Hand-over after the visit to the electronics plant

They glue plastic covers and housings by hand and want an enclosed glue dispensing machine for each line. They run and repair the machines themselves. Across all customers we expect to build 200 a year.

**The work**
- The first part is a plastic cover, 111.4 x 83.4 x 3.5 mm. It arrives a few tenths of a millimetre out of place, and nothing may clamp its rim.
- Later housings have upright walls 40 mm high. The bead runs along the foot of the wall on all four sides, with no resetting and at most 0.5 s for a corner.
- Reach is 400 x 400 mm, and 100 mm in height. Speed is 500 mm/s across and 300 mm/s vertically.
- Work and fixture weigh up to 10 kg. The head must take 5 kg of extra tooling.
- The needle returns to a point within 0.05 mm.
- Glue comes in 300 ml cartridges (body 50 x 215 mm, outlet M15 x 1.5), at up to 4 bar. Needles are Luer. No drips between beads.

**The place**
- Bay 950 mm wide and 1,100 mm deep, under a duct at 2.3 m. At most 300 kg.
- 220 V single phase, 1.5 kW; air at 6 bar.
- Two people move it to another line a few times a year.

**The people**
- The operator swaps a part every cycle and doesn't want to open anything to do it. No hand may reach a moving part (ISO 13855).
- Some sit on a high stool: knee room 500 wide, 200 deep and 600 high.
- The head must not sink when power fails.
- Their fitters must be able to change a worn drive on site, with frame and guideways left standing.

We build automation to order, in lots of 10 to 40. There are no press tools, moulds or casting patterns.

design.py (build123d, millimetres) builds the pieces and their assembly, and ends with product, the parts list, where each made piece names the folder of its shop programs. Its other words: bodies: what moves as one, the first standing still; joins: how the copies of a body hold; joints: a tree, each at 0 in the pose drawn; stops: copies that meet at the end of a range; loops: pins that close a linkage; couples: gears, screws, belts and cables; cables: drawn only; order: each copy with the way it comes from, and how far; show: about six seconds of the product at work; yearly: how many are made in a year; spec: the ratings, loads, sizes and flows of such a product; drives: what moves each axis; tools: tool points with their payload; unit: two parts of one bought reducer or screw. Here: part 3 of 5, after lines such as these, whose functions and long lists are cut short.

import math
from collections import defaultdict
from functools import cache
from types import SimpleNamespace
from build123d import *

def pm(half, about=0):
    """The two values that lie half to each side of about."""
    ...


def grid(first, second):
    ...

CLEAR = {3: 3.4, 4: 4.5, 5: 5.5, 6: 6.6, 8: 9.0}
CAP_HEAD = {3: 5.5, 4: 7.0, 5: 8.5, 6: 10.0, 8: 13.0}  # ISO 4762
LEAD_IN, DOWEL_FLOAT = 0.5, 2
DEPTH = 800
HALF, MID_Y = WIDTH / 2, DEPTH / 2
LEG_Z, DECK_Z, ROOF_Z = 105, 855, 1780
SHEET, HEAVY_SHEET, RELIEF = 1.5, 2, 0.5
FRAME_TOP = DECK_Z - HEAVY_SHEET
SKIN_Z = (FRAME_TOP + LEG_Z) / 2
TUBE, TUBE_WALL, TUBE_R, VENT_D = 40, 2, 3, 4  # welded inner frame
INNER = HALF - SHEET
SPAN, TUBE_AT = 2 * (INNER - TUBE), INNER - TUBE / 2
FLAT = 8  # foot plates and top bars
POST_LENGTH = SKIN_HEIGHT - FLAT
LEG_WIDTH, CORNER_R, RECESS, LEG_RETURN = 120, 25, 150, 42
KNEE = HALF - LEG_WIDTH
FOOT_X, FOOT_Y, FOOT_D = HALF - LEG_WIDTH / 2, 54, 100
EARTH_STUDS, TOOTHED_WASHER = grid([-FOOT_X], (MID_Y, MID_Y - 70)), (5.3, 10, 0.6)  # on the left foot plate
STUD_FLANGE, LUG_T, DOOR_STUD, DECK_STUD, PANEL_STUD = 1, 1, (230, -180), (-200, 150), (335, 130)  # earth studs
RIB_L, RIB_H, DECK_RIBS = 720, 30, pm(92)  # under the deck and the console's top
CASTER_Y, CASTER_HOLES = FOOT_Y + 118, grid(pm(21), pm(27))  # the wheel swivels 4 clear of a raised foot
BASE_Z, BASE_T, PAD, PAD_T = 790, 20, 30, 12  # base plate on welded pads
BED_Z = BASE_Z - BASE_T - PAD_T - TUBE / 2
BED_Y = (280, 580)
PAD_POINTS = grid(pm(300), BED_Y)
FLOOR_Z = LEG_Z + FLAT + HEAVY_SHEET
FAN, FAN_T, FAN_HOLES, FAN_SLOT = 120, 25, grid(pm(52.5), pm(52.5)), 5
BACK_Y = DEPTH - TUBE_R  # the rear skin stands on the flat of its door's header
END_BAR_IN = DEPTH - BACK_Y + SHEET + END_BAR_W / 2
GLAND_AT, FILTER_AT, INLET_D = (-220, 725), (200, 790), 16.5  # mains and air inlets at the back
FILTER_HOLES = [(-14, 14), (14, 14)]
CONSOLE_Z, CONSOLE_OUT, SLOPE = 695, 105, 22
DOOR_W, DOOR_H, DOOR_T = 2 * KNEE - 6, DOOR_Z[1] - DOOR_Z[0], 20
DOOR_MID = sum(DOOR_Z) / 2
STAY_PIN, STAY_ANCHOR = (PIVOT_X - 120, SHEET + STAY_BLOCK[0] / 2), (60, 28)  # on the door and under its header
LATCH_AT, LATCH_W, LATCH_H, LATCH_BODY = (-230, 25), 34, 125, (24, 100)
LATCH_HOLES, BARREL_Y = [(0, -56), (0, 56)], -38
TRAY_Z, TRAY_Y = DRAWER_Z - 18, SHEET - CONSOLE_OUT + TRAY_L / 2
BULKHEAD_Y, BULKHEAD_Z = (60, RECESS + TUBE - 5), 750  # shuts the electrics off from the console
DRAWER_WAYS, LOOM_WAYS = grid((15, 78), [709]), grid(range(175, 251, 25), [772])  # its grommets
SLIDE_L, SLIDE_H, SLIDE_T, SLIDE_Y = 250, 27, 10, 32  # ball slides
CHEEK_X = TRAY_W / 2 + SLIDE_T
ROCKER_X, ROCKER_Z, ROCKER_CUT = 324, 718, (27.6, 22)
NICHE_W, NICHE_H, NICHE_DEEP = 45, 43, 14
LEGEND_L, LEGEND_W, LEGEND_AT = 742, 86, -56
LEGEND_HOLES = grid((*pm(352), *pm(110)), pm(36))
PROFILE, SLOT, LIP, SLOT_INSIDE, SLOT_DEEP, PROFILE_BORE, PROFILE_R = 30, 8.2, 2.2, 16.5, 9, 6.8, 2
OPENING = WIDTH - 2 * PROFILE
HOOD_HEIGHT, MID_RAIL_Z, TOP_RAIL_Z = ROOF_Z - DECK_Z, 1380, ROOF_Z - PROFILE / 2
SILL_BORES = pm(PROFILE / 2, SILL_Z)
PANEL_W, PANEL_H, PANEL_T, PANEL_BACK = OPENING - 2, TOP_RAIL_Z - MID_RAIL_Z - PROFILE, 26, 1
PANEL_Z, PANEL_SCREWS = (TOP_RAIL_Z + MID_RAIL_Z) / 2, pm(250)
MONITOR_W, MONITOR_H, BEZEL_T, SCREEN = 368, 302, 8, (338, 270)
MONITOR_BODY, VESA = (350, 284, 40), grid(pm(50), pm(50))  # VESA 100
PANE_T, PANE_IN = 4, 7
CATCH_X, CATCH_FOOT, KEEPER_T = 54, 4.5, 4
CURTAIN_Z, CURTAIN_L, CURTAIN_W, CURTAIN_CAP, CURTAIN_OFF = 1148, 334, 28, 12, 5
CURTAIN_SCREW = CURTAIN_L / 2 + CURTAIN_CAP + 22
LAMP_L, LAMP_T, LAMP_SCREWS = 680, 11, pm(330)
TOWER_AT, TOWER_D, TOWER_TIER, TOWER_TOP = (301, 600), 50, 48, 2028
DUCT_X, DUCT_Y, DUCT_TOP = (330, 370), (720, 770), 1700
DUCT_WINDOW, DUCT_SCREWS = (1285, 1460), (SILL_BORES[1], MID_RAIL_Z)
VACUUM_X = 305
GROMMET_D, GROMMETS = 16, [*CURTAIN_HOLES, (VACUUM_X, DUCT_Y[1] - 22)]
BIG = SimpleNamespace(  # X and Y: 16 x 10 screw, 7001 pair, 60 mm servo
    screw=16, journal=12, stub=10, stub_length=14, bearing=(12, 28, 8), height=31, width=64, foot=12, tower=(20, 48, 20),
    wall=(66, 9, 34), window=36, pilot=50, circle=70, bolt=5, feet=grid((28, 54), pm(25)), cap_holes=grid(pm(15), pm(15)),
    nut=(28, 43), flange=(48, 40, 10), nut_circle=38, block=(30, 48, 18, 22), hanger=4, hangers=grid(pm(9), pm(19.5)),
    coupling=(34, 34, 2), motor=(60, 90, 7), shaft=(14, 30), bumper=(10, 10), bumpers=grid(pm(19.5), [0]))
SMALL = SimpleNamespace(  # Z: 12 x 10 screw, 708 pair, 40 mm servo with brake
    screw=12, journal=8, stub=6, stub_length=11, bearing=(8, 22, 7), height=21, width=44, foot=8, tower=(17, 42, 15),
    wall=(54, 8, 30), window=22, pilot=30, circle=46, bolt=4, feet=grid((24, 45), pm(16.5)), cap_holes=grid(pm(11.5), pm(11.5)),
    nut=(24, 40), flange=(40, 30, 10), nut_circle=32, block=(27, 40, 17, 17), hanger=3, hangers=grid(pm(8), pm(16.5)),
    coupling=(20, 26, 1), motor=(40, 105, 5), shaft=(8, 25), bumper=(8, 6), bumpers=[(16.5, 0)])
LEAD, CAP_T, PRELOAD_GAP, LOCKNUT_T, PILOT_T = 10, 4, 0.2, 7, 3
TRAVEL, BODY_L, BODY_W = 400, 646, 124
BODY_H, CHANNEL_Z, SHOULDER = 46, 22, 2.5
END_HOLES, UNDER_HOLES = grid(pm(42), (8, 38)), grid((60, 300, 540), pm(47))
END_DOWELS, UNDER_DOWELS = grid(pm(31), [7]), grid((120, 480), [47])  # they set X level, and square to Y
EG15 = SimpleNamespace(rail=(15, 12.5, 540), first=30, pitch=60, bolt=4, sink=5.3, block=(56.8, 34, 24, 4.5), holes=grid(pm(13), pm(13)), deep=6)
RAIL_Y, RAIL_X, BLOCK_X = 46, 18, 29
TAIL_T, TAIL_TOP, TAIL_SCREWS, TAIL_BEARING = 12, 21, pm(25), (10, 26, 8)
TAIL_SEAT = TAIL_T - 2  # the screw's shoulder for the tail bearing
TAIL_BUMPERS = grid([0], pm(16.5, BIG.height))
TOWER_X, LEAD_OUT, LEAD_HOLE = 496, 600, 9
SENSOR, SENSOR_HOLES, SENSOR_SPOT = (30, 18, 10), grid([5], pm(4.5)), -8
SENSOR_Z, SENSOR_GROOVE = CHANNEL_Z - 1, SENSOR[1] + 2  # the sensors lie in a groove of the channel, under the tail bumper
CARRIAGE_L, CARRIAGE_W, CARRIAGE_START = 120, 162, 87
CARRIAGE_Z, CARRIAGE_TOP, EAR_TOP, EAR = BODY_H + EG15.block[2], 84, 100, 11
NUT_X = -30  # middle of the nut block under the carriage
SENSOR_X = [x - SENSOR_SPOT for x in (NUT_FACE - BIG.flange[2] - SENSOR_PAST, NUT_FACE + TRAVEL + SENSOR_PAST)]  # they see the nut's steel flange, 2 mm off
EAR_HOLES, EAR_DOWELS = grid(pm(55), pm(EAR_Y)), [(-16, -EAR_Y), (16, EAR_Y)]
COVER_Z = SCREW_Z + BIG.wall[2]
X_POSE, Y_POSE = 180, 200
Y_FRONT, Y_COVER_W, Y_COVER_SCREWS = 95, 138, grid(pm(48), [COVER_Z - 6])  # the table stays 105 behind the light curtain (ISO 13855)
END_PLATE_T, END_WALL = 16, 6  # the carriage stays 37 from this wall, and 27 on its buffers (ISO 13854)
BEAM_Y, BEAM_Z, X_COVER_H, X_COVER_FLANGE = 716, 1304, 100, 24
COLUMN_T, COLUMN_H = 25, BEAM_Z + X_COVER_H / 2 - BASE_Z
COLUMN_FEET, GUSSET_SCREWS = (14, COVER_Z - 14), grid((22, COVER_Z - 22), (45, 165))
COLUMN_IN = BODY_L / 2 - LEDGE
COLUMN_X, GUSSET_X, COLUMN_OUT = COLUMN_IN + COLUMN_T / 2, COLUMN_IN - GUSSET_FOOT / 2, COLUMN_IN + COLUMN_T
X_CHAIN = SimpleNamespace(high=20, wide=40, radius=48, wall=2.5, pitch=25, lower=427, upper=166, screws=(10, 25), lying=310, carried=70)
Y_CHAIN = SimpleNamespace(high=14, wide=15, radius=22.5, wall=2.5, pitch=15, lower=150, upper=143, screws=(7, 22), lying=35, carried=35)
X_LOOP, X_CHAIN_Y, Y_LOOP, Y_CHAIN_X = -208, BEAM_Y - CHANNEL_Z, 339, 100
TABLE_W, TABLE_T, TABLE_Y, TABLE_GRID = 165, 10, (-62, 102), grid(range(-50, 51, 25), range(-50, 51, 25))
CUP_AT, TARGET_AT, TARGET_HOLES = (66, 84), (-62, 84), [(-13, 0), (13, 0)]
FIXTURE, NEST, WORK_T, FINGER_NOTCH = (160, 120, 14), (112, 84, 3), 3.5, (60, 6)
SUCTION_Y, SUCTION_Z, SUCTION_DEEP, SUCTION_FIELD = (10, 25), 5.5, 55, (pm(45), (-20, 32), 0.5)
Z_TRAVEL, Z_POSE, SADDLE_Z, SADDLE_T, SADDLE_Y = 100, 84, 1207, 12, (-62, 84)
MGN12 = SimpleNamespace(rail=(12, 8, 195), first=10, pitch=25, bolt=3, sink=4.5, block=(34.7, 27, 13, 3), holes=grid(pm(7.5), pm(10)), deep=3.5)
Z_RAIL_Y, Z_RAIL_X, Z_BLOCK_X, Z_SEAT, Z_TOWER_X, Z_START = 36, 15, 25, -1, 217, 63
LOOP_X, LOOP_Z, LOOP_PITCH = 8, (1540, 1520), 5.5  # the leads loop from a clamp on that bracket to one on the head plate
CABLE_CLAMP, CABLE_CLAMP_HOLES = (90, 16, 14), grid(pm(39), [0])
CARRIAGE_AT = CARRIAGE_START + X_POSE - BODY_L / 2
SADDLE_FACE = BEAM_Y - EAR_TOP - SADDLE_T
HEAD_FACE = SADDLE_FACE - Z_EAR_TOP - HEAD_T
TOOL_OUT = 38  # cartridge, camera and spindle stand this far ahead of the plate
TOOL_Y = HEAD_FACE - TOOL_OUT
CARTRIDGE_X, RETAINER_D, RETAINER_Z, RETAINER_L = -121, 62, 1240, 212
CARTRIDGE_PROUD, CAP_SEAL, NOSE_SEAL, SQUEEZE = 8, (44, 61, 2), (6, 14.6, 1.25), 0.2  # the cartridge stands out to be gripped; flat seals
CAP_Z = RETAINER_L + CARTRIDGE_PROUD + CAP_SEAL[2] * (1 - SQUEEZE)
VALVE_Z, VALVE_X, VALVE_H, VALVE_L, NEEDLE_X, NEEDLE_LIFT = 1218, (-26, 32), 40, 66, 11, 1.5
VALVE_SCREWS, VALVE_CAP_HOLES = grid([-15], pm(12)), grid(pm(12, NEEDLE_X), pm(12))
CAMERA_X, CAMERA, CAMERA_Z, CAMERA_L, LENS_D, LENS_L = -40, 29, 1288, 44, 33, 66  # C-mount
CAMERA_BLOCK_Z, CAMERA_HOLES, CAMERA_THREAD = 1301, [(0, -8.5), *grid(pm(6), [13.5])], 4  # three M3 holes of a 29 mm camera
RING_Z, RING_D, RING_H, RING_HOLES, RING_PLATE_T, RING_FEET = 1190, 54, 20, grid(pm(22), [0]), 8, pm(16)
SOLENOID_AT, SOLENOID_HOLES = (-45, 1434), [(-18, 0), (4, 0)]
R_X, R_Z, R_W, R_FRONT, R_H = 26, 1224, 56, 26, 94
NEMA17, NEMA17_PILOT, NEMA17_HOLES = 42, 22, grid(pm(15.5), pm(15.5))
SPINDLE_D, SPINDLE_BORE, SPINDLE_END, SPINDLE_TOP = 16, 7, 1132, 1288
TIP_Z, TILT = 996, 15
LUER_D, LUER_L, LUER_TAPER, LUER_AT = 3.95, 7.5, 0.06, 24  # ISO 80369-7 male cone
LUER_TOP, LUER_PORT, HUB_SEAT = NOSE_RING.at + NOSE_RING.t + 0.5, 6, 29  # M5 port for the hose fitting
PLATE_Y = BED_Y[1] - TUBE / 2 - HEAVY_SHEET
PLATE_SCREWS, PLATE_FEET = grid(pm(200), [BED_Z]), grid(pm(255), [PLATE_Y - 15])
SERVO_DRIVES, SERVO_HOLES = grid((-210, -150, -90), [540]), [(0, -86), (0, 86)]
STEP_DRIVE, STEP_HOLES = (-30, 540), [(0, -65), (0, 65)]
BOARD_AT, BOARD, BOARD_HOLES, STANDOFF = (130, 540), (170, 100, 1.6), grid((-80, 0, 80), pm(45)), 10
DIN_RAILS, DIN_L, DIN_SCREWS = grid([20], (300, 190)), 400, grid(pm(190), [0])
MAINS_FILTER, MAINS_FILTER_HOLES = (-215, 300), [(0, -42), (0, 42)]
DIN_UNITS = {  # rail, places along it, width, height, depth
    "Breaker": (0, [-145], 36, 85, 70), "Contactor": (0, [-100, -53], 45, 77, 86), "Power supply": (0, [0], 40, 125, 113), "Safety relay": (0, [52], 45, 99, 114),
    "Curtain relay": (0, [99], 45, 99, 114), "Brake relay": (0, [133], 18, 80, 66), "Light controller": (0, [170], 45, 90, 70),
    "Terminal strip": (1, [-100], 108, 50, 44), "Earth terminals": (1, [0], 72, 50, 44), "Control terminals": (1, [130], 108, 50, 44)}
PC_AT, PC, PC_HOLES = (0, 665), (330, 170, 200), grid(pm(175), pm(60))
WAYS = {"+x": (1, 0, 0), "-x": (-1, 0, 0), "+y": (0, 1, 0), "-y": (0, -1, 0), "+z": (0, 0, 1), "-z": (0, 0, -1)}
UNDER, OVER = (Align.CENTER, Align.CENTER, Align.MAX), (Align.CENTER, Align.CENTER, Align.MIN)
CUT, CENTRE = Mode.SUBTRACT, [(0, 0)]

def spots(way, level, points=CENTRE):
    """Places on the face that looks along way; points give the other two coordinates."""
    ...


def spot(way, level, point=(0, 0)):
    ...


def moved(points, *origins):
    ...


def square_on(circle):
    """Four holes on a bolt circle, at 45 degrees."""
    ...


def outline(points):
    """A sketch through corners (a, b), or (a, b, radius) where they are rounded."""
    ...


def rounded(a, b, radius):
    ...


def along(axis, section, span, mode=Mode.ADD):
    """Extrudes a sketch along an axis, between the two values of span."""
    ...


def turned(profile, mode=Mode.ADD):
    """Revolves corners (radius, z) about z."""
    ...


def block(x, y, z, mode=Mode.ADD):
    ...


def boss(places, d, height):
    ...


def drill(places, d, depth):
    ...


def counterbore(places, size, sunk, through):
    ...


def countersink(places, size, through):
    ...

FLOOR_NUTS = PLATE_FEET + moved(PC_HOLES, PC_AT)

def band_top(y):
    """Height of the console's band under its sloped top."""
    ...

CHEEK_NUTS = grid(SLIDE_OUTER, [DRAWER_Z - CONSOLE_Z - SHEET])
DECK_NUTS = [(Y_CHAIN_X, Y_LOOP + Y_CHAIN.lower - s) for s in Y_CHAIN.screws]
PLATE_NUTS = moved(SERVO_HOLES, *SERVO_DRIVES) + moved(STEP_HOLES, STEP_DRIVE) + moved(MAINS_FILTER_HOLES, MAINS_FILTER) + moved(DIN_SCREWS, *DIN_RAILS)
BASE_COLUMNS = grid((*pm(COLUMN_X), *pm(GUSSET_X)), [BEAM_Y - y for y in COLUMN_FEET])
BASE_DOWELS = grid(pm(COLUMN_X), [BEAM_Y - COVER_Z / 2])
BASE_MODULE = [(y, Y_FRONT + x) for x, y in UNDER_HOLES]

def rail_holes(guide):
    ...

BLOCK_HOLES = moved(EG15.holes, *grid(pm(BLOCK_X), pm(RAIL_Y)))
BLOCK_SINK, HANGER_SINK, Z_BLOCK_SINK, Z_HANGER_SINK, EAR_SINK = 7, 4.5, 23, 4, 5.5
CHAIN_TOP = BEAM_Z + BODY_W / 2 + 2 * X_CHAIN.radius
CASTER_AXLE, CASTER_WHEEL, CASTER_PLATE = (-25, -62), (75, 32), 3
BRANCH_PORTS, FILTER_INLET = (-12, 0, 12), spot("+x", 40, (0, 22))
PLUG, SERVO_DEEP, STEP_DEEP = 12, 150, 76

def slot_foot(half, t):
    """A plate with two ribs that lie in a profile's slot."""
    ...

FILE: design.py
@cache
def make_guard_catch():
    """Hangs from the rail over a door; its magnet holds the keeper, and its switch tells that the door is shut."""
    with BuildPart() as part:
        slot_foot(22, CATCH_FOOT)
        along("z", rounded(pm(22), (-44, -7), 2), (KEEPER_T, 13))
        drill(spots("+z", CATCH_FOOT), CLEAR[5], CATCH_FOOT)
    return part.part


@cache
def make_guard_keeper():
    with BuildPart() as part:
        slot_foot(21, KEEPER_T)
        countersink(spots("+z", KEEPER_T), 5, KEEPER_T)
    return part.part


@cache
def make_pane_clip():
    """Its tongue wedges into the slot beside the pane; z = 0 is the stile's face, y = 0 the pane's."""
    with BuildPart() as part:
        along("x", outline([(0, -6), (SLOT - PANE_T, -6), (SLOT - PANE_T, 0), (14, 0), (14, 10), (5, 22), (0, 22)]), pm(13))
        drill(spots("+y", 14, [(0, 8)]), 8, 9)
    return part.part


@cache
def make_monitor():
    w, h, deep = MONITOR_BODY
    with BuildPart() as part:
        along("z", rounded(pm(MONITOR_W / 2), pm(MONITOR_H / 2), 10), (0, BEZEL_T))
        chamfer(part.edges().group_by(Axis.Z)[-1], 1.5)
        along("z", rounded(pm(w / 2), pm(h / 2), 4), (-deep, 0))
        block(pm(SCREEN[0] / 2), pm(SCREEN[1] / 2), (BEZEL_T - 4, BEZEL_T), CUT)
        boss(spots("+z", BEZEL_T, [(MONITOR_W / 2 - 8, 8 - MONITOR_H / 2)]), 6, 1)
        drill(spots("-z", -deep, VESA), 4, 10)
        for x in (90, 130):
            block(pm(12, x), pm(6, 100), (-deep - 6, -deep))
    return part.part


@cache
def make_screen():
    with BuildPart() as part:
        block(pm(SCREEN[0] / 2 - 1.2), pm(SCREEN[1] / 2 - 1.2), (BEZEL_T - 4, BEZEL_T - 3))
    return part.part


@cache
def make_gauge():
    with BuildPart() as part:
        turned([(0, -38), (5, -38), (5, -24), (20, -24), (20, 0), (23.5, 0), (23.5, 7, 2), (19, 7), (19, 2), (1, 2), (1, 5.5), (0, 5.5)])
    return part.part


@cache
def make_gauge_dial():
    with BuildPart() as part:
        turned([(1.5, 2), (18.9, 2), (18.9, 3), (1.5, 3)])
        with PolarLocations(15.5, 11, -45, 297):
            with Locations((0, 0, 3)):
                Box(4, 0.8, 0.5, align=UNDER, mode=CUT)
    return part.part


@cache
def make_gauge_pointer():
    with BuildPart() as part:
        boss(spots("+z", 3.5), 5, 2)
        along("z", outline([(4, -5.5), (5.5, -4), (-10, 10.6), (-10.6, 10)]), (3.7, 4.3))
        drill(spots("+z", 5.5), 2, 2)
    return part.part


@cache
def make_bleed_valve():
    with BuildPart() as part:
        turned([(0, -26), (4, -26), (4, -12), (5, -12), (5, 0), (7, 0), (7, 4), (4.5, 4), (4.5, 12), (6, 12), (6, 26, 1.5), (0, 26)])
    return part.part


@cache
def make_regulator():
    with BuildPart() as part:
        along("z", rounded(pm(20), pm(20), 4), (-52, -SHEET))
        boss(spots("+z", -SHEET), 30, 9)
        boss(spots("+x", -34, [(0, -36)]), 13, 68)
        boss(spots("+y", -30, [(0, -36)]), 10, 60)  # two gauge ports
    return part.part


@cache
def make_regulator_knob():
    with BuildPart() as part:
        turned([(0, 9 - SHEET), (14.5, 9 - SHEET), (13.5, 36, 2.5), (0, 36)])
        with PolarLocations(15, 12):
            with Locations((0, 0, 14)):
                Cylinder(1.8, 22, align=OVER, mode=CUT)
    return part.part


@cache
def make_curtain_bar():
    half = CURTAIN_W / 2
    with BuildPart() as part:
        along("z", rounded(pm(half), pm(half), 2), pm(CURTAIN_L / 2))
        block((-half, 1 - half), pm(8), pm(CURTAIN_L / 2), CUT)
    return part.part


@cache
def make_curtain_window():
    with BuildPart() as part:
        block((-CURTAIN_W / 2, 1 - CURTAIN_W / 2), pm(7.9), pm(CURTAIN_L / 2 - 1))
    return part.part


@cache
def make_curtain_end():
    """End cap with its bracket to the post."""
    half, low = CURTAIN_W / 2, CURTAIN_L / 2
    post, top = half + CURTAIN_OFF, low + CURTAIN_CAP
    with BuildPart() as part:
        along("z", rounded(pm(half + 0.5), pm(half + 0.5), 2), (low, top))
        block((half, post), pm(10), (top - 4, top))
        block((post - 2.5, post), pm(10), (top - 4, CURTAIN_SCREW + 12))
        drill(spots("+x", post, [(0, CURTAIN_SCREW)]), CLEAR[5], 2.5)
    return part.part


@cache
def make_curtain_socket():  # M12 connector, IEC 61076-2-101
    with BuildPart() as part:
        boss(spots("+z", 0), 12, 12)
    return part.part


@cache
def make_curtain_plug():
    with BuildPart() as part:
        turned([(6, 0), (7.5, 0), (7.5, 22), (4, 40), (0, 40), (0, 8), (6, 8)])
    return part.part


@cache
def make_work_light():
    with BuildPart() as part:
        block(pm(LAMP_L / 2), pm(13), (0, 4.5))
        block(pm(LAMP_L / 2 - 22), pm(13), (4.5, 7))
        drill(spots("+z", 4.5, grid(LAMP_SCREWS, [0])), CLEAR[5], 4.5)
    return part.part


@cache
def make_work_light_strip():
    with BuildPart() as part:
        block(pm(LAMP_L / 2 - 24), pm(9), (7, 8.5))
        with Locations(*spots("+z", 8.5, grid(range(-300, 301, 15), [0]))):
            Box(6, 6, LAMP_T - 8.5, align=OVER)
    return part.part


TOWER_FOOT = TOWER_TOP - 3 * TOWER_TIER - ROOF_Z - SHEET


@cache
def make_tower_base():
    with BuildPart() as part:
        turned([(4, -12), (8, -12), (8, 0), (30, 0), (30, 5), (11, 12), (11, TOWER_FOOT - 50), (TOWER_D / 2, TOWER_FOOT - 42), (TOWER_D / 2, TOWER_FOOT), (0, TOWER_FOOT), (0, 0), (4, 0)])
    return part.part


@cache
def make_tower_tier():
    r = TOWER_D / 2
    with BuildPart() as part:
        turned([(0, 0), (r, 0), (r, TOWER_TIER, 2), (0, TOWER_TIER)])
    return part.part


@cache
def make_cable_duct():
    w, half, high = DUCT_X[1] - DUCT_X[0], (DUCT_Y[1] - DUCT_Y[0]) / 2, DUCT_TOP - DECK_Z
    with BuildPart() as part:
        block((-w, 0), pm(half), (0, high))
        block((1.5 - w, -1.5), pm(half - 1.5), (0, high), CUT)
        with Locations(*spots("-y", -half, grid([-w / 2], range(20, high - 10, 13)))):
            Box(20, 5, 1.5, align=UNDER, mode=CUT)
        block((-w, 1.5 - w), pm(half - 1.5), [z - DECK_Z for z in DUCT_WINDOW], CUT)
        drill(spots("+x", 0, [(0, z - DECK_Z) for z in DUCT_SCREWS]), CLEAR[5], 1.5)
        drill(spots("-x", -w, [(0, DUCT_SCREWS[0] - DECK_Z)]), 12, 1.5)
    return part.part


@cache
def make_vacuum_generator():
    with BuildPart() as part:
        along("z", rounded(pm(11), (10, 56), 2), (0, 34))
        block(pm(11), (-8, 12), (0, 2.5))
        drill(spots("+z", 2.5), CLEAR[5], 2.5)
    return part.part


DUMP_PORTS = grid((20, 38, 58), [24])  # inlet, outlet, plug


@cache
def make_dump_valve():
    with BuildPart() as part:
        along("z", rounded((10, 68), pm(11), 2), (0, 32))
        block((-8, 12), pm(11), (0, 2.5))
        boss(spots("+y", 11, DUMP_PORTS), 9, 8)
        drill(spots("+z", 2.5), CLEAR[5], 2.5)
    return part.part


@cache
def make_cable_clamp():
    length, width, high = CABLE_CLAMP
    with BuildPart() as part:
        along("z", rounded(pm(length / 2), pm(width / 2), 3), (0, high))
        along("y", rounded(pm(6 * LOOP_PITCH + 1), pm(2.8, high / 2), 2), pm(width / 2), CUT)
        drill(spots("+z", high, CABLE_CLAMP_HOLES), CLEAR[4], high)
    return part.part


# ================================================================ bought units: axes and head
def guide_section(g, play=0.0):
    half, high = g.rail[0] / 2 + play, g.rail[1]
    side = [(half, 0), (half, high - 4.6 - play), (half - 1.2, high - 3.6 - play), (half - 1.2, high - 2.4 + play), (half, high - 1.4 + play), (half, high + play)]
    return outline(side + [(-a, b) for a, b in side[::-1]])


def guide_rail(g):
    with BuildPart() as part:
        along("x", guide_section(g), (0, g.rail[2]))
        holes = spots("+z", g.rail[1], grid(rail_holes(g), [0]))
        drill(holes, CLEAR[g.bolt], g.rail[1])
        drill(holes, CAP_HEAD[g.bolt] + 0.5, g.sink)
    return part.part


def guide_block(g):
    length, width, top, under = g.block
    with BuildPart() as part:
        block(pm(0.35 * length), pm(width / 2), (under, top))
        block(pm(length / 2), pm(width / 2 - 0.5), (under, top - 0.6))
        along("x", guide_section(g, 0.03), pm(length / 2), CUT)
        drill(spots("+z", top, g.holes), g.bolt, g.deep)
    return part.part


@cache
def make_guide_rail():
    return guide_rail(EG15)


@cache
def make_guide_block():
    return guide_block(EG15)


@cache
def make_z_guide_rail():
    return guide_rail(MGN12)


@cache
def make_z_guide_block():
    return guide_block(MGN12)


def locknut_at(s):
    """From the screw's shoulder to its locknut."""
    return s.tower[0] + 1 + PRELOAD_GAP


def ball_screw(s, free_end):
    """z = 0 is the shoulder at the fixed bearings."""
    step = locknut_at(s) + LOCKNUT_T
    with BuildPart() as part:
        turned([*free_end, (s.screw / 2, 0), (s.journal / 2, 0), (s.journal / 2, step), (s.stub / 2, step), (s.stub / 2, step + s.stub_length - LEAD_IN),
                (s.stub / 2 - LEAD_IN, step + s.stub_length), (0, step + s.stub_length)])
    return part.part


@cache
def make_ball_screw():
    seat, r = TAIL_SEAT - TOWER_X + PRELOAD_GAP, TAIL_BEARING[0] / 2
    return ball_screw(BIG, [(0, seat - 9), (r - LEAD_IN, seat - 9), (r, seat - 8.5), (r, seat), (7, seat), (7, seat + 2), (BIG.screw / 2, seat + 3)])


@cache
def make_z_ball_screw():
    end = Z_START - 6 - Z_TOWER_X
    return ball_screw(SMALL, [(0, end), (SMALL.screw / 2 - 1, end), (SMALL.screw / 2, end + 1)])


def ball_nut(s):
    """z = 0 is the flange's seat."""
    across, flats, t = s.flange
    with BuildPart() as part:
        boss(spots("-z", 0), across, t)
        for side in pm(1):
            block(pm(across), (side * flats / 2, side * across), (-t, 0), CUT)
        boss(spots("+z", 0), s.nut[0] - 0.02, s.nut[1] - t)
        drill(spots("-z", -t), s.screw + 0.06, s.nut[1])
        drill(spots("-z", -t, square_on(s.nut_circle) + grid(pm(s.nut_circle / 2), [0])), CLEAR[s.bolt], t)
    return part.part


@cache
def make_ball_nut():
    return ball_nut(BIG)


@cache
def make_z_ball_nut():
    return ball_nut(SMALL)


@cache
def make_coupling(outside, length, first, second):
    """Two slit clamp hubs with a diaphragm pack between them."""
    r, hub = outside / 2, 0.36 * length
    with BuildPart() as part:
        turned([(first / 2, 0), (r, 0), (r, hub), (r - 1.5, hub), (r - 1.5, length - hub), (r, length - hub), (r, length), (second / 2, length), (second / 2, length / 2 - 3), (first / 2, length / 2 - 3)])
        for span in ((0, hub - 2), (length - hub + 2, length)):
            block((0, r), pm(0.5), span, CUT)
    return part.part


def motor_plugs(s):
    """Where the power and the encoder lead leave a servo."""
    side, length, _ = s.motor
    return [(side / 2 + PLUG, 0, 54 - length), (side / 2 + PLUG, 0, 26 - length)]


def servo_motor(s):
    """z = 0 is the flange's face."""
    side, length, flange = s.motor
    holes = square_on(s.circle)
    with BuildPart() as part:
        along("z", rounded(pm(side / 2), pm(side / 2), 3), (-length, 0))
        with Locations(*spots("+z", -flange, [(1.12 * a, 1.12 * b) for a, b in holes])):
            Box(0.26 * side + 1, 0.26 * side + 1, length, align=UNDER, mode=CUT)
        boss(spots("+z", 0), s.pilot - 0.02, PILOT_T)
        drill(spots("+z", 0, holes), CLEAR[s.bolt], flange)
        drill(spots("+z", PILOT_T), s.shaft[0] + 0.06, length / 2)
        for x, y, z in motor_plugs(s):
            block((side / 2, x), pm(7, y), pm(9, z))
    return part.part


def servo_shaft(s):
    r, out, back = s.shaft[0] / 2, s.shaft[1], PILOT_T - s.motor[1] / 2 + 0.05
    with BuildPart() as part:
        turned([(0, back), (r, back), (r, out - LEAD_IN), (r - LEAD_IN, out), (0, out)])
    return part.part


@cache
def make_servo_motor():
    return servo_motor(BIG)


@cache
def make_servo_shaft():
    return servo_shaft(BIG)


@cache
def make_z_servo_motor():
    return servo_motor(SMALL)


@cache
def make_z_servo_shaft():
    return servo_shaft(SMALL)


R_MOTOR_L, R_ENCODER_L, R_SHAFT_OUT = 29, 39, 26


@cache
def make_r_motor():
    with BuildPart() as part:
        along("z", rounded(pm(NEMA17 / 2), pm(NEMA17 / 2), 4), (0, R_MOTOR_L))
        boss(spots("-z", 0), NEMA17_PILOT - 0.03, 2)
        drill(spots("+z", R_MOTOR_L), BIG.stub + 0.06, R_MOTOR_L + 2)
        drill(spots("+z", R_MOTOR_L, NEMA17_HOLES), CLEAR[3], R_MOTOR_L)
    return part.part


@cache
def make_r_encoder():
    top = R_MOTOR_L + R_ENCODER_L
    with BuildPart() as part:
        along("z", rounded(pm(NEMA17 / 2), pm(NEMA17 / 2), 4), (R_MOTOR_L, top))
        drill(spots("+z", top), BIG.stub + 0.06, R_ENCODER_L)
        drill(spots("+z", top, NEMA17_HOLES), 6.5, R_ENCODER_L)
        block((NEMA17 / 2, NEMA17 / 2 + 10), pm(11), (top - 18, top - 4))
        block(pm(NEMA17 / 2), (-NEMA17 / 2, 0.6 - NEMA17 / 2), (top - 4, top - 2), CUT)  # seam of the lid
        for d, depth in ((7, 1), (2.8, 2)):  # sunk screw
            drill(spots("-y", -NEMA17 / 2, [(-9, R_MOTOR_L + 6)]), d, depth)
    return part.part


@cache
def make_r_motor_shaft():
    with BuildPart() as part:
        turned([(SPINDLE_BORE / 2, -R_SHAFT_OUT), (BIG.stub / 2, -R_SHAFT_OUT), (BIG.stub / 2, R_MOTOR_L + R_ENCODER_L + 6), (SPINDLE_BORE / 2, R_MOTOR_L + R_ENCODER_L + 6)])
    return part.part


@cache
def make_home_collar():
    """The head of its screw is what the home sensor sees."""
    with BuildPart() as part:
        boss(spots("+z", -4), 20, 8)
        drill(spots("+z", 4), BIG.stub + 0.03, 8)
        drill(spots("+y", 10), 4, 10)
    return part.part


@cache
def make_bumper(d, high):
    with BuildPart() as part:
        turned([(0, -4), (1.5, -4), (1.5, 0), (d / 2, 0), (d / 2, high, 1), (0, high)])
    return part.part


SENSOR_SEAT = 6


@cache
def make_limit_sensor():
    length, width, high = SENSOR
    with BuildPart() as part:
        along("z", rounded(pm(length / 2), pm(width / 2), 1), (0, high))
        drill(spots("+z", high, [(SENSOR_SPOT, 0)]), 6, 0.2)  # marks the sensing face
        drill(spots("+z", high, SENSOR_HOLES), CLEAR[3], high)
        drill(spots("+z", high, SENSOR_HOLES), 6.2, high - SENSOR_SEAT)
    return part.part


def chain_links(c, length):
    """Links that stay straight: side plates, pivots and cross bars. They run toward -x from an end link with a closed floor for its screws."""
    pivots = grid(range(c.pitch - length, -35, c.pitch), [0])
    with BuildPart() as part:
        block((-length, 0), pm(c.wide / 2), pm(c.high / 2))
        block((-length, 0), pm(c.wide / 2 - c.wall), pm(c.high / 2 - c.wall), CUT)
        for x, _ in pivots:
            block(pm(c.pitch / 4, x), pm(c.wide / 2 - c.wall), pm(c.high), CUT)
            drill([spot("+y", c.wide / 2, (x, 0)), spot("-y", -c.wide / 2, (x, 0))], 0.35 * c.high, 1)
        block((-32, 0), pm(c.wide / 2 - c.wall), (0, c.high / 2), CUT)
        countersink(spots("+z", c.wall - c.high / 2, [(-s, 0) for s in c.screws]), 3, c.wall)
    return part.part

@cache
def make_x_chain_fixed_run():
    return chain_links(X_CHAIN, X_CHAIN.lying)


@cache
def make_x_chain_moving_end():
    return chain_links(X_CHAIN, X_CHAIN.carried)


@cache
def make_y_chain_end():
    return chain_links(Y_CHAIN, Y_CHAIN.lying)


VALVE_SINK, SEAT_Y, SEAT_D, OUTLET_Y, AIR_Y, CYLINDER_END = 10, -30, 5, -24, -61, -54


@cache
def make_dispense_valve():
    """Glue comes down from the cartridge, passes the seat and leaves at the right; air from the left drives the piston, which opens the seat."""
    front, needle = -VALVE_L, [(NEEDLE_X, 0)]
    with BuildPart() as part:
        along("y", rounded(VALVE_X, pm(VALVE_H / 2), 2), (front, 0))
        counterbore(spots("-y", front, VALVE_SCREWS), 4, VALVE_SINK, VALVE_L)
        for d, start, end in ((20, front, CYLINDER_END), (14, front, -48), (4.05, front, SEAT_Y), (9, -43, -34), (SEAT_D, -34, SEAT_Y), (10, SEAT_Y, -20)):
            drill(spots("-y", start, needle), d, end - start)
        drill(spots("-z", -VALVE_H / 2, [(NEEDLE_X, -51)]), 2, VALVE_H / 2)  # vents the spring's room
        drill(spots("+z", VALVE_H / 2, [(0, -TOOL_OUT)]), 15, 11)
        drill(spots("+z", VALVE_H / 2, [(0, -TOOL_OUT)]), 6, VALVE_H / 2 + 3)
        drill(spots("-x", 0, [(-TOOL_OUT, 0)]), 4, NEEDLE_X)
        for way, x, y, reach in (("+x", VALVE_X[1], OUTLET_Y, VALVE_X[1] - NEEDLE_X), ("-x", VALVE_X[0], AIR_Y, 4 - VALVE_X[0])):
            drill(spots(way, x, [(y, 0)]), 2.4, reach)
            drill(spots(way, x, [(y, 0)]), 5, 6)
    return part.part


@cache
def make_valve_cap():
    """With its four screws and the screw that sets the suck-back."""
    front = -VALVE_L - 8
    with BuildPart() as part:
        along("y", rounded(pm(17, NEEDLE_X), pm(17), 2), (front, -VALVE_L))
        boss(spots("-y", front, [(NEEDLE_X, 0)]), 7, 3)
        drill(spots("-y", front, VALVE_CAP_HOLES), 6, 1.5)
        drill(spots("-y", front, VALVE_CAP_HOLES), 2.6, 3.5)
    return part.part


@cache
def make_valve_needle():
    """Piston, rod and a head behind the seat; as the head shuts, it draws glue back from the hose."""
    piston, head = CYLINDER_END - NEEDLE_LIFT, lambda r: (r, SEAT_Y + (r - SEAT_D / 2) / 2)
    with BuildPart() as part:
        turned([(0, piston - 3), (9.97, piston - 3), (9.97, piston), (2, piston), (2, -40), (1, -40), head(1), head(3.5), (3.5, SEAT_Y + 2.5), (0, SEAT_Y + 2.5)])
    return part.part


ELBOW = (10, 16)


def elbow(tube):
    (out, reach), r = ELBOW, tube / 2 + 2.5
    turned([(0, -4), (2.5, -4), (2.5, 0), (r, 0), (r, out + r + 1, 1), (0, out + r + 1)])
    boss(spots("+y", 0, [(0, out)]), tube + 4, reach)
    drill(spots("-z", -4), 2.4, out + 6)
    drill(spots("+y", reach, [(0, out)]), 2, reach)
    drill(spots("+y", reach, [(0, out)]), tube, 10)


@cache
def make_elbow_fitting(tube):
    with BuildPart() as part:
        elbow(tube)
    return part.part


@cache
def make_speed_controller():
    """An elbow with a needle screw on its axis and a silencer opposite the tube."""
    out = ELBOW[0]
    with BuildPart() as part:
        elbow(4)
        boss(spots("+z", out + 5), 5, 10)
        boss(spots("-y", -3, [(0, out)]), 6, 6)
        boss(spots("-y", -8, [(0, out)]), 13, 13)
        fillet(part.edges().group_by(Axis.Y)[0], 4)
    return part.part


STRAIGHT_FITTING = 18


@cache
def make_straight_fitting():
    with BuildPart() as part:
        turned([(1.2, -4), (2.5, -4), (2.5, 0), (5.2, 0), (5.2, STRAIGHT_FITTING, 1), (3, STRAIGHT_FITTING), (3, 4), (1.2, 4)])
    return part.part


@cache
def make_retainer():
    r = RETAINER_D / 2
    with BuildPart() as part:
        turned([(8.5, 0), (r, 0, 7), (r, RETAINER_L), (25.2, RETAINER_L), (25.2, 5), (8.5, 5)])
        along("y", rounded(pm(4, 4), (26, 94), 3.9), (-r, -20), CUT)  # sight slot
    return part.part


@cache
def make_retainer_cap():
    r = RETAINER_D / 2
    with BuildPart() as part:
        turned([(r, -24), (r + 3, -24), (r + 3, 10, 2), (2.5, 10), (2.5, 0), (r, 0)])
    return part.part


@cache
def make_cartridge():  # 300 ml, body 50 x 215, M15 x 1.5 outlet
    top = RETAINER_L + CARTRIDGE_PROUD
    with BuildPart() as part:
        turned([(3, -12), (7.5, -12), (7.5, 5), (25, 5), (25, top), (23.5, top), (23.5, 7), (3, 7)])
    return part.part


@cache
def make_solenoid_valve():
    with BuildPart() as part:
        block((-24, 34), pm(12), (0, 16))
        drill(spots("+z", 16, SOLENOID_HOLES), CLEAR[3], 16)
        boss(spots("+y", 12, grid((-7, 24), [8])), 9, 10)
        boss(spots("-x", -24, [(0, 8)]), 9, 6)
    return part.part


@cache
def make_camera():
    half = CAMERA / 2
    with BuildPart() as part:
        along("z", rounded(pm(half), pm(half), 1.5), (0, CAMERA_L))
        boss(spots("-z", 0), 28, 5)
        drill(spots("-z", -5), 25.4, 5)
        block(pm(8), pm(7), (CAMERA_L, CAMERA_L + 24))
        drill(spots("+y", half, moved(CAMERA_HOLES, (0, CAMERA_BLOCK_Z - CAMERA_Z))), 3, CAMERA_THREAD)
    return part.part


@cache
def make_lens():
    r = LENS_D / 2
    with BuildPart() as part:
        turned([(0, 4), (12.7, 4), (12.7, 0), (r - 2, 0), (r - 2, -10), (r, -10), (r, -22), (r - 1, -22), (r - 1, -32), (r, -32), (r, -50), (r - 1, -50),
                (r - 1, -LENS_L), (r - 3, -LENS_L), (r - 3, 3 - LENS_L), (0, 3 - LENS_L)])
    return part.part


@cache
def make_ring_light():
    with BuildPart() as part:
        turned([(14, RING_H), (RING_D / 2, RING_H), (RING_D / 2, 6), (14, 6)])
        drill(spots("+z", RING_H, RING_HOLES), 3, 6)
    return part.part


@cache
def make_ring_diffuser():
    with BuildPart() as part:
        turned([(14, 6), (RING_D / 2, 6), (RING_D / 2, 0, 1), (22, 0)])
    return part.part


@cache
def make_needle():
    seat = HUB_SEAT + 1
    mouth = (LUER_D + LUER_TAPER * (seat - LUER_AT)) / 2
    with BuildPart() as part:
        turned([(0.25, 0), (0.45, 0), (0.45, 16), (1.5, 16), (3.2, 22), (3.2, HUB_SEAT), (3.9, HUB_SEAT), (3.9, seat), (mouth, seat), (LUER_D / 2, LUER_AT), (LUER_D / 2, LUER_AT - 1), (0.25, 20)])
    return part.part


@cache
def make_waste_cup():
    with BuildPart() as part:
        turned([(0, -8), (2.5, -8), (2.5, 0), (9, 0), (11, 15), (9.8, 15), (8, 2), (0, 2)])
    return part.part


@cache
def make_calibration_target():
    """Frosted glass with a cross, on a metal base as high as the work."""
    with BuildPart() as part:
        block(pm(17), pm(10), (0, 8))
        block(pm(9), pm(10), (8, 15))
        drill(spots("+z", 8, TARGET_HOLES), CLEAR[3], 8)
        block(pm(5), pm(0.2), (14.8, 15), CUT)
        block(pm(0.2), pm(5), (14.8, 15), CUT)
    return part.part


@cache
def make_workpiece():
    with BuildPart() as part:
        along("z", rounded(pm(NEST[0] / 2 - 0.3), pm(NEST[1] / 2 - 0.3), 7), (0, WORK_T))
    return part.part


# ================================================================ where each copy stands, in the order of assembly
AT, ON, JOINS, ORDER = defaultdict(list), defaultdict(list), [], []
HERE, UP, DOWN = Location(), (0, 0, 1), (0, 0, -1)
EARTH_STACK = (("Earth lug", 0), ("Toothed washer", LUG_T), ("Earth nut", LUG_T + TOOTHED_WASHER[2]))


def way(place, direction="+z"):
    """One of a place's directions, on the machine."""
    return tuple(round(v, 6) + 0.0 for v in (place * Pos(WAYS[direction])).position - place.position)


def point(place, *local):
    return tuple(round(v, 3) for v in (place * Pos(*local)).position)


def on(place, places):
    return [place * p for p in places]


def stand(piece, places, body="frame"):
    """Adds copies of a piece, and gives their names."""
    names = [f"{piece}-{len(AT[piece]) + k + 1}" for k in range(len(places))]
    AT[piece] += places
    ON[body] += names
    return names


def put(steps, names, source=UP, travel=50, **more):
    steps.append({"put": names, "from": source, "travel": travel, **more})
    return names


def fit(steps, piece, place, source=None, travel=50, body="frame"):
    """One copy; it comes down its own z unless source says otherwise."""
    return put(steps, stand(piece, [place], body), source or way(place), travel)[0]


def fit_unit(steps, place, pieces, source=None, travel=50, body="frame"):
    """The parts of a bought unit, which share one place."""
    return put(steps, [stand(piece, [place], body)[0] for piece in pieces], source or way(place), travel)


def fit_group(steps, name, own, source, travel):
    steps.append({"group": name, "steps": own})
    put(steps, ["@" + name], source, travel)


def lead_in(steps, names, source, travel, *further):
    """A way in of several moves, from the place outward."""
    steps.append({"put": names, "path": [[travel * v for v in source], *further]})
    return names


def screw(steps, kind, size, length, places, body="frame", travel=0, then=None):
    """Screws that bear on their places; those of one direction go in together."""
    for source in dict.fromkeys(map(way, places)):
        names = stand(f"{kind} screw M{size}x{length}", [p for p in places if way(p) == source], body)
        lead_in(steps, names, source, travel or length + 3, *[then] if then else ())


def dowel(steps, size, length, places, host, body="frame"):
    names = put(steps, stand(f"Dowel {size}x{length}", places, body), way(places[0]), length + 3)
    join(names, host, "press")


def clinch(steps, size, places, host, body="frame"):
    """Self-clinching nuts, pressed into the far side of a sheet."""
    join(put(steps, stand(f"Clinch nut M{size}", places, body), way(places[0]), 10), host, "press")


def earth_stud(steps, name, place, host, body="frame"):
    """A welded stud that is masked from the paint, with its lug, toothed washer and nut."""
    join(fit(steps, "Earth stud", place, travel=20, body=body), host)
    for piece, z in EARTH_STACK:
        fit(steps, piece, place * Pos(0, 0, STUD_FLANGE + z), travel=20, body=body)
    LUGS[name] = place * Pos(0, 0, STUD_FLANGE)


def hammer_nuts(steps, places, body="frame"):
    for place in places:
        put(steps, stand("Hammer nut", [place], body), way(place), 10, turn={"at": point(place, 0, 0, 0), "axis": way(place), "angle": 90})


def join(names, others, kind="weld"):
    listed = lambda v: [v] if isinstance(v, str) else v
    JOINS.extend([a, b, kind] for a in listed(names) for b in listed(others))


QUARTER, ABOUT, FLIP = Rot(0, 0, 90), Rot(0, 0, 180), Rot(0, 180, 0)
WALLS = {"front": HERE, "right": Pos(HALF, MID_Y, 0) * QUARTER, "rear": Pos(0, DEPTH, 0) * ABOUT, "left": Pos(-HALF, MID_Y, 0) * Rot(0, 0, -90)}
GUARDED = ("right", "rear", "left")
DOORWAYS = {"front": Pos(0, RECESS, 0), "rear": WALLS["rear"]}
CONSOLE_TOP = Pos(0, 0, DECK_Z) * Rot(SLOPE, 0, 0)
LEGEND = CONSOLE_TOP * Pos(0, LEGEND_AT, 0)
PLATE = spot("-y", PLATE_Y)
Y_MODULE = Plane((0, Y_FRONT, BASE_Z), x_dir=(0, 1, 0), z_dir=(0, 0, 1)).location
X_MODULE = Plane((-BODY_L / 2, BEAM_Y, BEAM_Z), x_dir=(1, 0, 0), z_dir=(0, -1, 0)).location
Z_MODULE = Plane((CARRIAGE_AT, SADDLE_FACE, SADDLE_Z), x_dir=(0, 0, 1), z_dir=(0, -1, 0)).location
TABLE = Pos(0, Y_FRONT + CARRIAGE_START + Y_POSE, BASE_Z + EAR_TOP)
R_AXIS, HOLDER = Pos(R_X, TOOL_Y, R_Z), Pos(R_X, TOOL_Y, TIP_Z) * Rot(0, TILT, 0)
VALVE = Pos(CARTRIDGE_X, HEAD_FACE, VALVE_Z)
VALVE_PORTS = [VALVE * spot("+x", VALVE_X[1], (OUTLET_Y, 0)), VALVE * spot("-x", VALVE_X[0], (AIR_Y, 0)) * ABOUT]
CAP_PORT = Pos(CARTRIDGE_X, TOOL_Y, RETAINER_Z + CAP_Z + 10)
FIXTURE_PORT = TABLE * spot("+y", FIXTURE[1] / 2, (0, TABLE_T + SUCTION_Z)) * Rot(0, 0, -90)
SOLENOID = spot("-y", HEAD_FACE, SOLENOID_AT)
MONITOR = spot("-y", PANEL_BACK, (0, PANEL_Z))
ROCKER = spot("-y", SHEET - CONSOLE_OUT + NICHE_DEEP - SHEET, (ROCKER_X, ROCKER_Z))
CURTAINS = [Pos(side * (OPENING / 2 - CURTAIN_OFF - CURTAIN_W / 2), PROFILE / 2, CURTAIN_Z) * Rot(0, 0, 90 - 90 * side) for side in pm(1)]
FANS = [spot("+x", -INNER, (MID_Y, SKIN_Z)), spot("-x", INNER, (MID_Y, SKIN_Z))]  # the left one blows in, the right one out
GLAND, AIR_FILTER = spot("+y", BACK_Y, GLAND_AT), spot("+y", BACK_Y, FILTER_AT) * ABOUT
VACUUM = spot("-y", DEPTH - PROFILE, (VACUUM_X, SILL_BORES[1]))
TRAY = spot("-z", TRAY_Z, (0, TRAY_Y))
X_CHAIN_LOOP = Pos(X_LOOP, X_CHAIN_Y, CHAIN_TOP - X_CHAIN.radius + X_CHAIN.high / 2)
Y_CHAIN_LOOP = Pos(Y_CHAIN_X, Y_LOOP, DECK_Z + Y_CHAIN.high / 2 + Y_CHAIN.radius) * QUARTER
EARTHS = spots("+z", LEG_Z + FLAT, EARTH_STUDS)
DUMP = spot("+y", PROFILE, (-200, TOP_RAIL_Z))
CABLE_CLAMPS = [spot("-y", y, (LOOP_X, z)) for y, z in zip((BEAM_Y, HEAD_FACE), LOOP_Z)]
AIR_BRANCH = AIR_FILTER * spot("-z", -6)
MOTORS, SENSORS, LUGS, CATCHES = {}, {}, {}, {}


def weld_cabinet(steps):
    """MIG for the frame, TIG stitches for the skins."""
    plates = [fit(steps, "Foot plate", Pos(side * FOOT_X, MID_Y, LEG_Z + FLAT / 2) * Rot(0, 90 - 90 * side, 0), UP) for side in pm(1)]
    join(put(steps, stand("Earth stud", EARTHS), UP, 20), plates[0])
    floor = fit(steps, "Floor", Pos(0, 0, FLOOR_Z))
    join(floor, plates)
    clinch(steps, 4, spots("-z", FLOOR_Z - HEAVY_SHEET, FLOOR_NUTS), floor)
    posts, sides = {}, []
    for side, plate in zip(pm(1), plates):
        join(put(steps, stand("Foot weld nut", spots("+z", LEG_Z + FLAT, grid([side * FOOT_X], pm(MID_Y - FOOT_Y, MID_Y))))), plate)
        for end in pm(1):
            posts[side, end] = fit(steps, "Frame post", Pos(side * TUBE_AT, MID_Y + end * TUBE_AT, FRAME_TOP - POST_LENGTH / 2) * Rot(0, -90 * side, 0), UP)
            join(posts[side, end], plate)
        sides.append(fit(steps, "Frame tube", Pos(side * TUBE_AT, MID_Y, BED_Z) * Rot(0, 0, -90 * side), UP, 160))
        join(sides[-1], [posts[side, end] for end in pm(1)])
    for y in BED_Y:
        bed = fit(steps, "Frame tube", Pos(0, y, BED_Z), UP, 160)
        join(bed, sides)
        join(put(steps, stand("Bed pad", spots("+z", BASE_Z - BASE_T, [p for p in PAD_POINTS if p[1] == y]))), bed)
    join(put(steps, stand("Rivet nut", spots("+y", BED_Y[1] - TUBE / 2, PLATE_SCREWS)), (0, -1, 0), 20), bed, "crimp")
    for side, wall in zip(pm(1), ("left", "right")):
        join(fit(steps, "Top bar", WALLS[wall] * Pos(0, HALF - TUBE_AT, FRAME_TOP)), [posts[side, end] for end in pm(1)])
    legs, skins = [], []
    for side, plate in zip(pm(1), plates):
        place = Pos(side * HALF, 0, SKIN_Z) * Rot(0, 90 - 90 * side, 0)
        legs.append(fit(steps, "Leg", place, (0, -1, 0), 220))
        skins.append(fit(steps, "Side skin", place, (0, 1, 0), 820))
        join(legs[-1], [plate, posts[side, -1]])
        join(skins[-1], [plate, posts[side, 1], legs[-1]])
    rails, bars = {}, {}
    for (wall, doorway), jambs in zip(DOORWAYS.items(), (legs, skins)):
        rails[wall] = [fit(steps, "Door rail", doorway * Pos(0, TUBE / 2, z), way(doorway, "-y"), 220) for z in (LEG_Z + TUBE / 2, CONSOLE_Z - TUBE / 2)]
        bars[wall] = fit(steps, "End bar", WALLS[wall] * Pos(0, END_BAR_IN, FRAME_TOP))
        join([*rails[wall], bars[wall]], jambs)
        strike = doorway * spot("-y", DOOR_T, (-KNEE, DOOR_MID + LATCH_AT[1] + BARREL_Y))
        join(fit(steps, "Strike", strike, way(doorway, "-y"), 220), jambs[wall == "rear"])
    join(fit(steps, "Pivot block", DOORWAYS["rear"] * spot("-z", CONSOLE_Z - TUBE, STAY_ANCHOR)), rails["rear"][1])
    join(fit(steps, "Rear skin", Pos(0, BACK_Y, CONSOLE_Z), (0, 1, 0)), [rails["rear"][1], bars["rear"]])
    console = []
    bottom = fit(console, "Console bottom", Pos(0, 0, CONSOLE_Z))
    band = fit(console, "Console band", Pos(0, 0, CONSOLE_Z), (0, -1, 0), 320)
    join(bottom, [band, *legs])
    join(fit(console, "Switch niche", Pos(ROCKER_X, SHEET - CONSOLE_OUT, CONSOLE_Z), UP, 180), band)
    for side in pm(1):
        place = Pos(side * CHEEK_X, SLIDE_Y, CONSOLE_Z + SHEET) * Rot(0, 0, 90 - 90 * side)
        cheek = fit(console, "Drawer cheek", place, UP, 180)
        join(cheek, bottom)
        clinch(console, 4, on(place, spots("+x", HEAVY_SHEET, CHEEK_NUTS)), cheek)
    lid = []
    top = fit(lid, "Console top", CONSOLE_TOP)
    clinch(lid, 3, on(LEGEND, spots("-z", -SHEET, LEGEND_HOLES)), top)
    join(fit(lid, "Rib", spot("-y", -HEAVY_SHEET / 2, (0, CONSOLE_Z + band_top(-HEAVY_SHEET))), DOWN), [top, *legs])
    fit_group(console, "console top", lid, UP, 80)
    join(top, band)
    fit_group(steps, "console", console, (0, -1, 0), 320)
    bulkhead = fit(steps, "Bulkhead", HERE, UP, 170)
    join(bulkhead, legs)
    join(put(steps, stand("Grommet", spots("+y", BULKHEAD_Y[0], LOOM_WAYS) + spots("+y", BULKHEAD_Y[1], DRAWER_WAYS)), (0, 1, 0), 10), bulkhead, "snap")
    return rails


def stand_cabinet(steps):
    for x, y in grid(pm(FOOT_X), pm(MID_Y - CASTER_Y, MID_Y)):
        place = Pos(x, y, LEG_Z)
        put(steps, stand("Caster", [place]) + stand("Caster wheel", [place * spot("+y", 0, CASTER_AXLE)]), DOWN)
        screw(steps, "Cap", 6, 10, on(place, spots("-z", -CASTER_PLATE, CASTER_HOLES)))
    for k, (x, y) in enumerate(grid(pm(FOOT_X), pm(MID_Y - FOOT_Y, MID_Y))):
        foot = []
        fit_unit(foot, Pos(x, y, 0), ("Levelling foot", "Foot pad"))
        fit(foot, "Foot nut", Pos(x, y, LEG_Z - 14.8), UP, 70)
        fit_group(steps, f"foot {k + 1}", foot, DOWN, 60)


def fit_electrics(steps):
    plate = []
    sheet = fit(plate, "Electrical plate", Pos(0, PLATE_Y, FLOOR_Z))
    join(put(plate, stand("Standoff", on(PLATE, spots("+z", -HEAVY_SHEET, moved(BOARD_HOLES, BOARD_AT)))), (0, 1, 0), 15), sheet, "press")
    clinch(plate, 4, on(PLATE, spots("-z", -HEAVY_SHEET, PLATE_NUTS)), sheet)
    board = PLATE * Pos(*BOARD_AT, STANDOFF - HEAVY_SHEET)
    fit(plate, "Interface board", board)
    screw(plate, "Button", 3, 6, on(board, spots("+z", BOARD[2], BOARD_HOLES)))
    for piece, at, holes in (*(("Servo drive", at, SERVO_HOLES) for at in SERVO_DRIVES), ("Stepper drive", STEP_DRIVE, STEP_HOLES), ("Mains filter", MAINS_FILTER, MAINS_FILTER_HOLES)):
        fit(plate, piece, PLATE * Pos(*at), travel=180)
        screw(plate, "Button", 4, 8, on(PLATE, spots("+z", 3, moved(holes, at))))
    rails = [fit(plate, "DIN rail", PLATE * Pos(*at), travel=180) for at in DIN_RAILS]
    screw(plate, "Button", 4, 6, on(PLATE, spots("+z", 1, moved(DIN_SCREWS, *DIN_RAILS))))
    for name, (rail, places, *_) in DIN_UNITS.items():
        for x in places:
            join(fit(plate, name, PLATE * Pos(x, DIN_RAILS[rail][1]), (1, 0, 0), 330 - x), rails[rail], "clamp")
    steps.append({"group": "electrical plate", "steps": plate})
    lead_in(steps, ["@electrical plate"], (0, -1, 0), 12, [0, 0, 760])
    screw(steps, "Cap", 5, 16, spots("-y", PLATE_Y, PLATE_SCREWS), travel=53)
    for name, stud in zip(("mains", "frame"), EARTHS):
        LUGS[name] = stud * Pos(0, 0, STUD_FLANGE)
        for piece, z in EARTH_STACK:  # in through the front doorway
            lead_in(steps, stand(piece, [LUGS[name] * Pos(0, 0, z)]), UP, 100, [200, 0, 0], [0, -600, 0])
    screw(steps, "Button", 4, 6, spots("+z", FLOOR_Z + HEAVY_SHEET, PLATE_FEET))
    computer = Pos(*PC_AT, FLOOR_Z)
    steps.append({"put": stand("Computer", [computer]), "path": [[0, 0, 50], [0, 260, 0]]})
    screw(steps, "Button", 4, 8, on(computer, spots("+z", 3, PC_HOLES)))
    for place, turn in zip(FANS, (HERE, Pos(0, 0, FAN_T) * FLIP)):
        fit(steps, "Fan", place * turn, way(place), 40)
        screw(steps, "Button", 4, 10, on(place, spots("-z", -SHEET, FAN_HOLES)))
    fit(steps, "Cable gland", GLAND)
    fit(steps, "Thin nut", GLAND * spot("-z", -SHEET), travel=60)
    inlet = []
    fit(inlet, "Air filter", AIR_FILTER)
    fit(inlet, "Inlet valve", AIR_FILTER * FILTER_INLET, travel=20)
    fit_group(steps, "air inlet", inlet, way(AIR_FILTER), 50)
    screw(steps, "Button", 4, 10, on(AIR_FILTER, spots("-z", -SHEET, FILTER_HOLES)), travel=70)
    fit(steps, "Air branch", AIR_BRANCH, travel=30)


def fit_bearing(steps, piece, place, source, travel, turning, fixed):
    return put(steps, stand(piece + " inner ring", [place], turning) + stand(piece + " outer ring", [place], fixed), source, travel)


def build_drive(axis, s, prefix, seat, nut_x, fixed, moving):
    """Drive block, screw, nut, coupling and motor, built on the bench; seat is the block's place, nut_x the nut block's middle along it."""
    steps, rotor = [], axis + " screw"
    named = lambda piece: (prefix + piece) if prefix else piece[0].upper() + piece[1:]
    line = lambda x: seat * spot("+x", x, (0, s.height))
    back, ahead = way(seat, "-x"), way(seat, "+x")
    far = s.wall[0] + s.wall[1]
    fit(steps, named("drive block"), seat, body=fixed)
    rings = [fit_bearing(steps, named("screw bearing"), line(k * s.bearing[2] - PRELOAD_GAP), back, 30, rotor, fixed)[0] for k in (1, 0)]
    cap = seat * spot("-x", -PRELOAD_GAP, (0, s.height))
    fit(steps, named("bearing cap"), cap, body=fixed)
    screw(steps, "Button", 3, 10, on(cap, spots("+z", CAP_T, s.cap_holes)), fixed)
    put(steps, stand(named("bumper"), on(cap, spots("+z", CAP_T, s.bumpers)), fixed), back)
    nut, nut_face = [], nut_x - s.block[0] / 2
    pair = put(nut, stand(named("ball screw"), [line(-PRELOAD_GAP)], rotor) + stand(named("ball nut"), [line(nut_face)], moving), back, far - nut_face)
    if s is BIG:  # the tail bearing is pressed on first, with the bare screw standing on the anvil
        join(fit_bearing(nut, "Tail bearing", line(TAIL_SEAT - TAIL_BEARING[2] - TOWER_X), back, 20, rotor, fixed)[0], pair[0], "press")
    fit(nut, named("nut block"), seat * Pos(nut_x, 0, s.height), ahead, far - nut_face, moving)
    screw(nut, "Button" if s is BIG else "Cap", s.bolt, 20, on(line(nut_face), spots("-z", -s.flange[2], square_on(s.nut_circle))), moving)
    fit_group(steps, axis + " screw and nut", nut, back, far)
    join(rings, pair[0], "press")  # a light push fit that the locknut clamps
    fit(steps, named("bearing spacer"), line(2 * s.bearing[2] - PRELOAD_GAP), ahead, far, rotor)
    fit(steps, named("locknut"), line(s.tower[0] + 1), ahead, far, rotor)
    coupling = fit(steps, named("coupling"), line(s.tower[0] + 1 + LOCKNUT_T + s.coupling[2]), ahead, far, rotor)
    motor = MOTORS[axis] = seat * spot("-x", far, (0, s.height))
    case, shaft = put(steps, stand(named("servo motor"), [motor], fixed) + stand(named("servo shaft"), [motor], rotor), ahead, 40)
    screw(steps, "Cap", s.bolt, 16 if s is BIG else 12, on(motor, spots("-z", -s.motor[2], square_on(s.circle))), fixed)
    join(coupling, [pair[0], shaft], "clamp")
    return steps, SimpleNamespace(screw=pair[0], nut=pair[1], motor=[case, shaft], at=point(line(0), 0, 0, 0), axis=ahead)


def fit_guides(steps, module, g, prefix, start, spread, seat, middle, reach, length, fixed, moving):
    for y in pm(spread):
        rail = module * Pos(start, y, seat)
        fit(steps, prefix + "rail", rail, body=fixed)
        screw(steps, "Cap", g.bolt, length, on(rail, spots("+z", g.rail[1] - g.sink, grid(rail_holes(g), [0]))), fixed)
        for x in pm(reach, middle):
            fit(steps, prefix + "block", module * Pos(x, y, seat), way(module, "+x"), start + g.rail[2] - x + 160, moving)


def fit_sensors(steps, axis, places, body):
    SENSORS[axis] = places
    for place in places:
        fit(steps, "Limit sensor", place, travel=80, body=body)
        screw(steps, "Cap", 3, 12, on(place, spots("+z", SENSOR_SEAT, SENSOR_HOLES)), body)


def build_module(axis, module, pose, moving):
    """The X or the Y axis, without its carriage."""
    steps, middle = [], CARRIAGE_START + pose
    fit(steps, "Axis body", module)
    fit_guides(steps, module, EG15, "Guide ", RAIL_X, RAIL_Y, BODY_H, middle, BLOCK_X, 16, "frame", moving)
    fit_sensors(steps, axis, on(module, spots("+z", SENSOR_Z, grid(SENSOR_X, [0]))), "frame")
    seat, tail = module * Pos(TOWER_X, 0, CHANNEL_Z), module * Pos(0, 0, CHANNEL_Z)
    drive, parts = build_drive(axis, BIG, "", seat, middle + NUT_X - TOWER_X, "frame", moving)
    end = []
    fit(end, "Tail block", tail)
    put(end, stand("Bumper", on(tail, spots("+x", TAIL_T, TAIL_BUMPERS))), way(module, "+x"))
    fit_group(drive, axis + " tail", end, way(module, "-x"), 30)
    fit_group(steps, axis + " drive", drive, way(module), 80)
    screw(steps, "Cap", 5, 20, on(seat, spots("+z", BIG.foot, BIG.feet)))
    screw(steps, "Cap", 4, 20, on(tail, spots("+z", BIG.foot, grid([TAIL_T / 2], TAIL_SCREWS))))
    return steps, parts


def fit_carriage(steps, module, pose, moving):
    carriage = module * Pos(CARRIAGE_START + pose, 0, 0)
    name = fit(steps, "Carriage", carriage, body=moving)
    screw(steps, "Cap", 4, 12, on(carriage, spots("+z", CARRIAGE_TOP - BLOCK_SINK, BLOCK_HOLES) + spots("+z", CARRIAGE_TOP - HANGER_SINK, moved(BIG.hangers, (NUT_X, 0)))), moving)
    dowel(steps, 5, 16, on(carriage, spots("+z", EAR_TOP - 9, EAR_DOWELS)), name, moving)


def column_screws(side, points, sunk=9):
    return on(Pos(side * COLUMN_X, BEAM_Y, BASE_Z), spots("+x" if side > 0 else "-x", side * (COLUMN_T / 2 - sunk), points))


def fit_base(steps):
    base = []
    plate = fit(base, "Base plate", Pos(0, 0, BASE_Z))
    dowel(base, 6, 20, spots("+z", BASE_Z - 11, BASE_DOWELS), plate)
    module, parts = build_module("y", Y_MODULE, Y_POSE, "table")
    fit(module, "End plate", Y_MODULE, (0, -1, 0))
    screw(module, "Cap", 6, 25, on(Y_MODULE, spots("-x", 6 - END_PLATE_T, END_HOLES)))
    dowel(module, 6, 20, on(Y_MODULE, spots("-z", 11, UNDER_DOWELS)), "Axis body-1")
    fit_group(base, "y axis", module, UP, 50)
    screw(base, "Cap", 6, 30, spots("-z", BASE_Z - BASE_T, BASE_MODULE))
    for side, piece in zip(pm(1), ("Left column", "Right column")):
        own = []
        fit(own, piece, Pos(side * COLUMN_X, BEAM_Y, BASE_Z))
        fit(own, "Gusset", Pos(side * COLUMN_IN, BEAM_Y - COVER_Z / 2, BASE_Z) * Rot(0, 0, 90 - 90 * side), (-side, 0, 0))
        screw(own, "Cap", 6, 25, column_screws(side, [(-y, z) for y, z in GUSSET_SCREWS]))
        fit_group(base, piece.lower(), own, UP, 30)
    screw(base, "Cap", 8, 35, spots("-z", BASE_Z - BASE_T, BASE_COLUMNS))
    fit_group(steps, "base", base, UP, 130)
    screw(steps, "Cap", 8, 20, spots("+z", BASE_Z - 10, PAD_POINTS))
    sheet = []
    deck = fit(sheet, "Deck", Pos(0, 0, DECK_Z))
    clinch(sheet, 3, spots("-z", FRAME_TOP, DECK_NUTS), deck)
    join(put(sheet, stand("Rib", [spot("+x", x, (MID_Y, FRAME_TOP)) for x in DECK_RIBS]), DOWN), deck)
    earth_stud(sheet, "deck", spot("-z", FRAME_TOP, DECK_STUD), deck)
    fit_group(steps, "deck", sheet, UP, COLUMN_H)
    join(put(steps, stand("Grommet", spots("+z", DECK_Z, GROMMETS)), UP, 10), deck, "snap")
    return parts
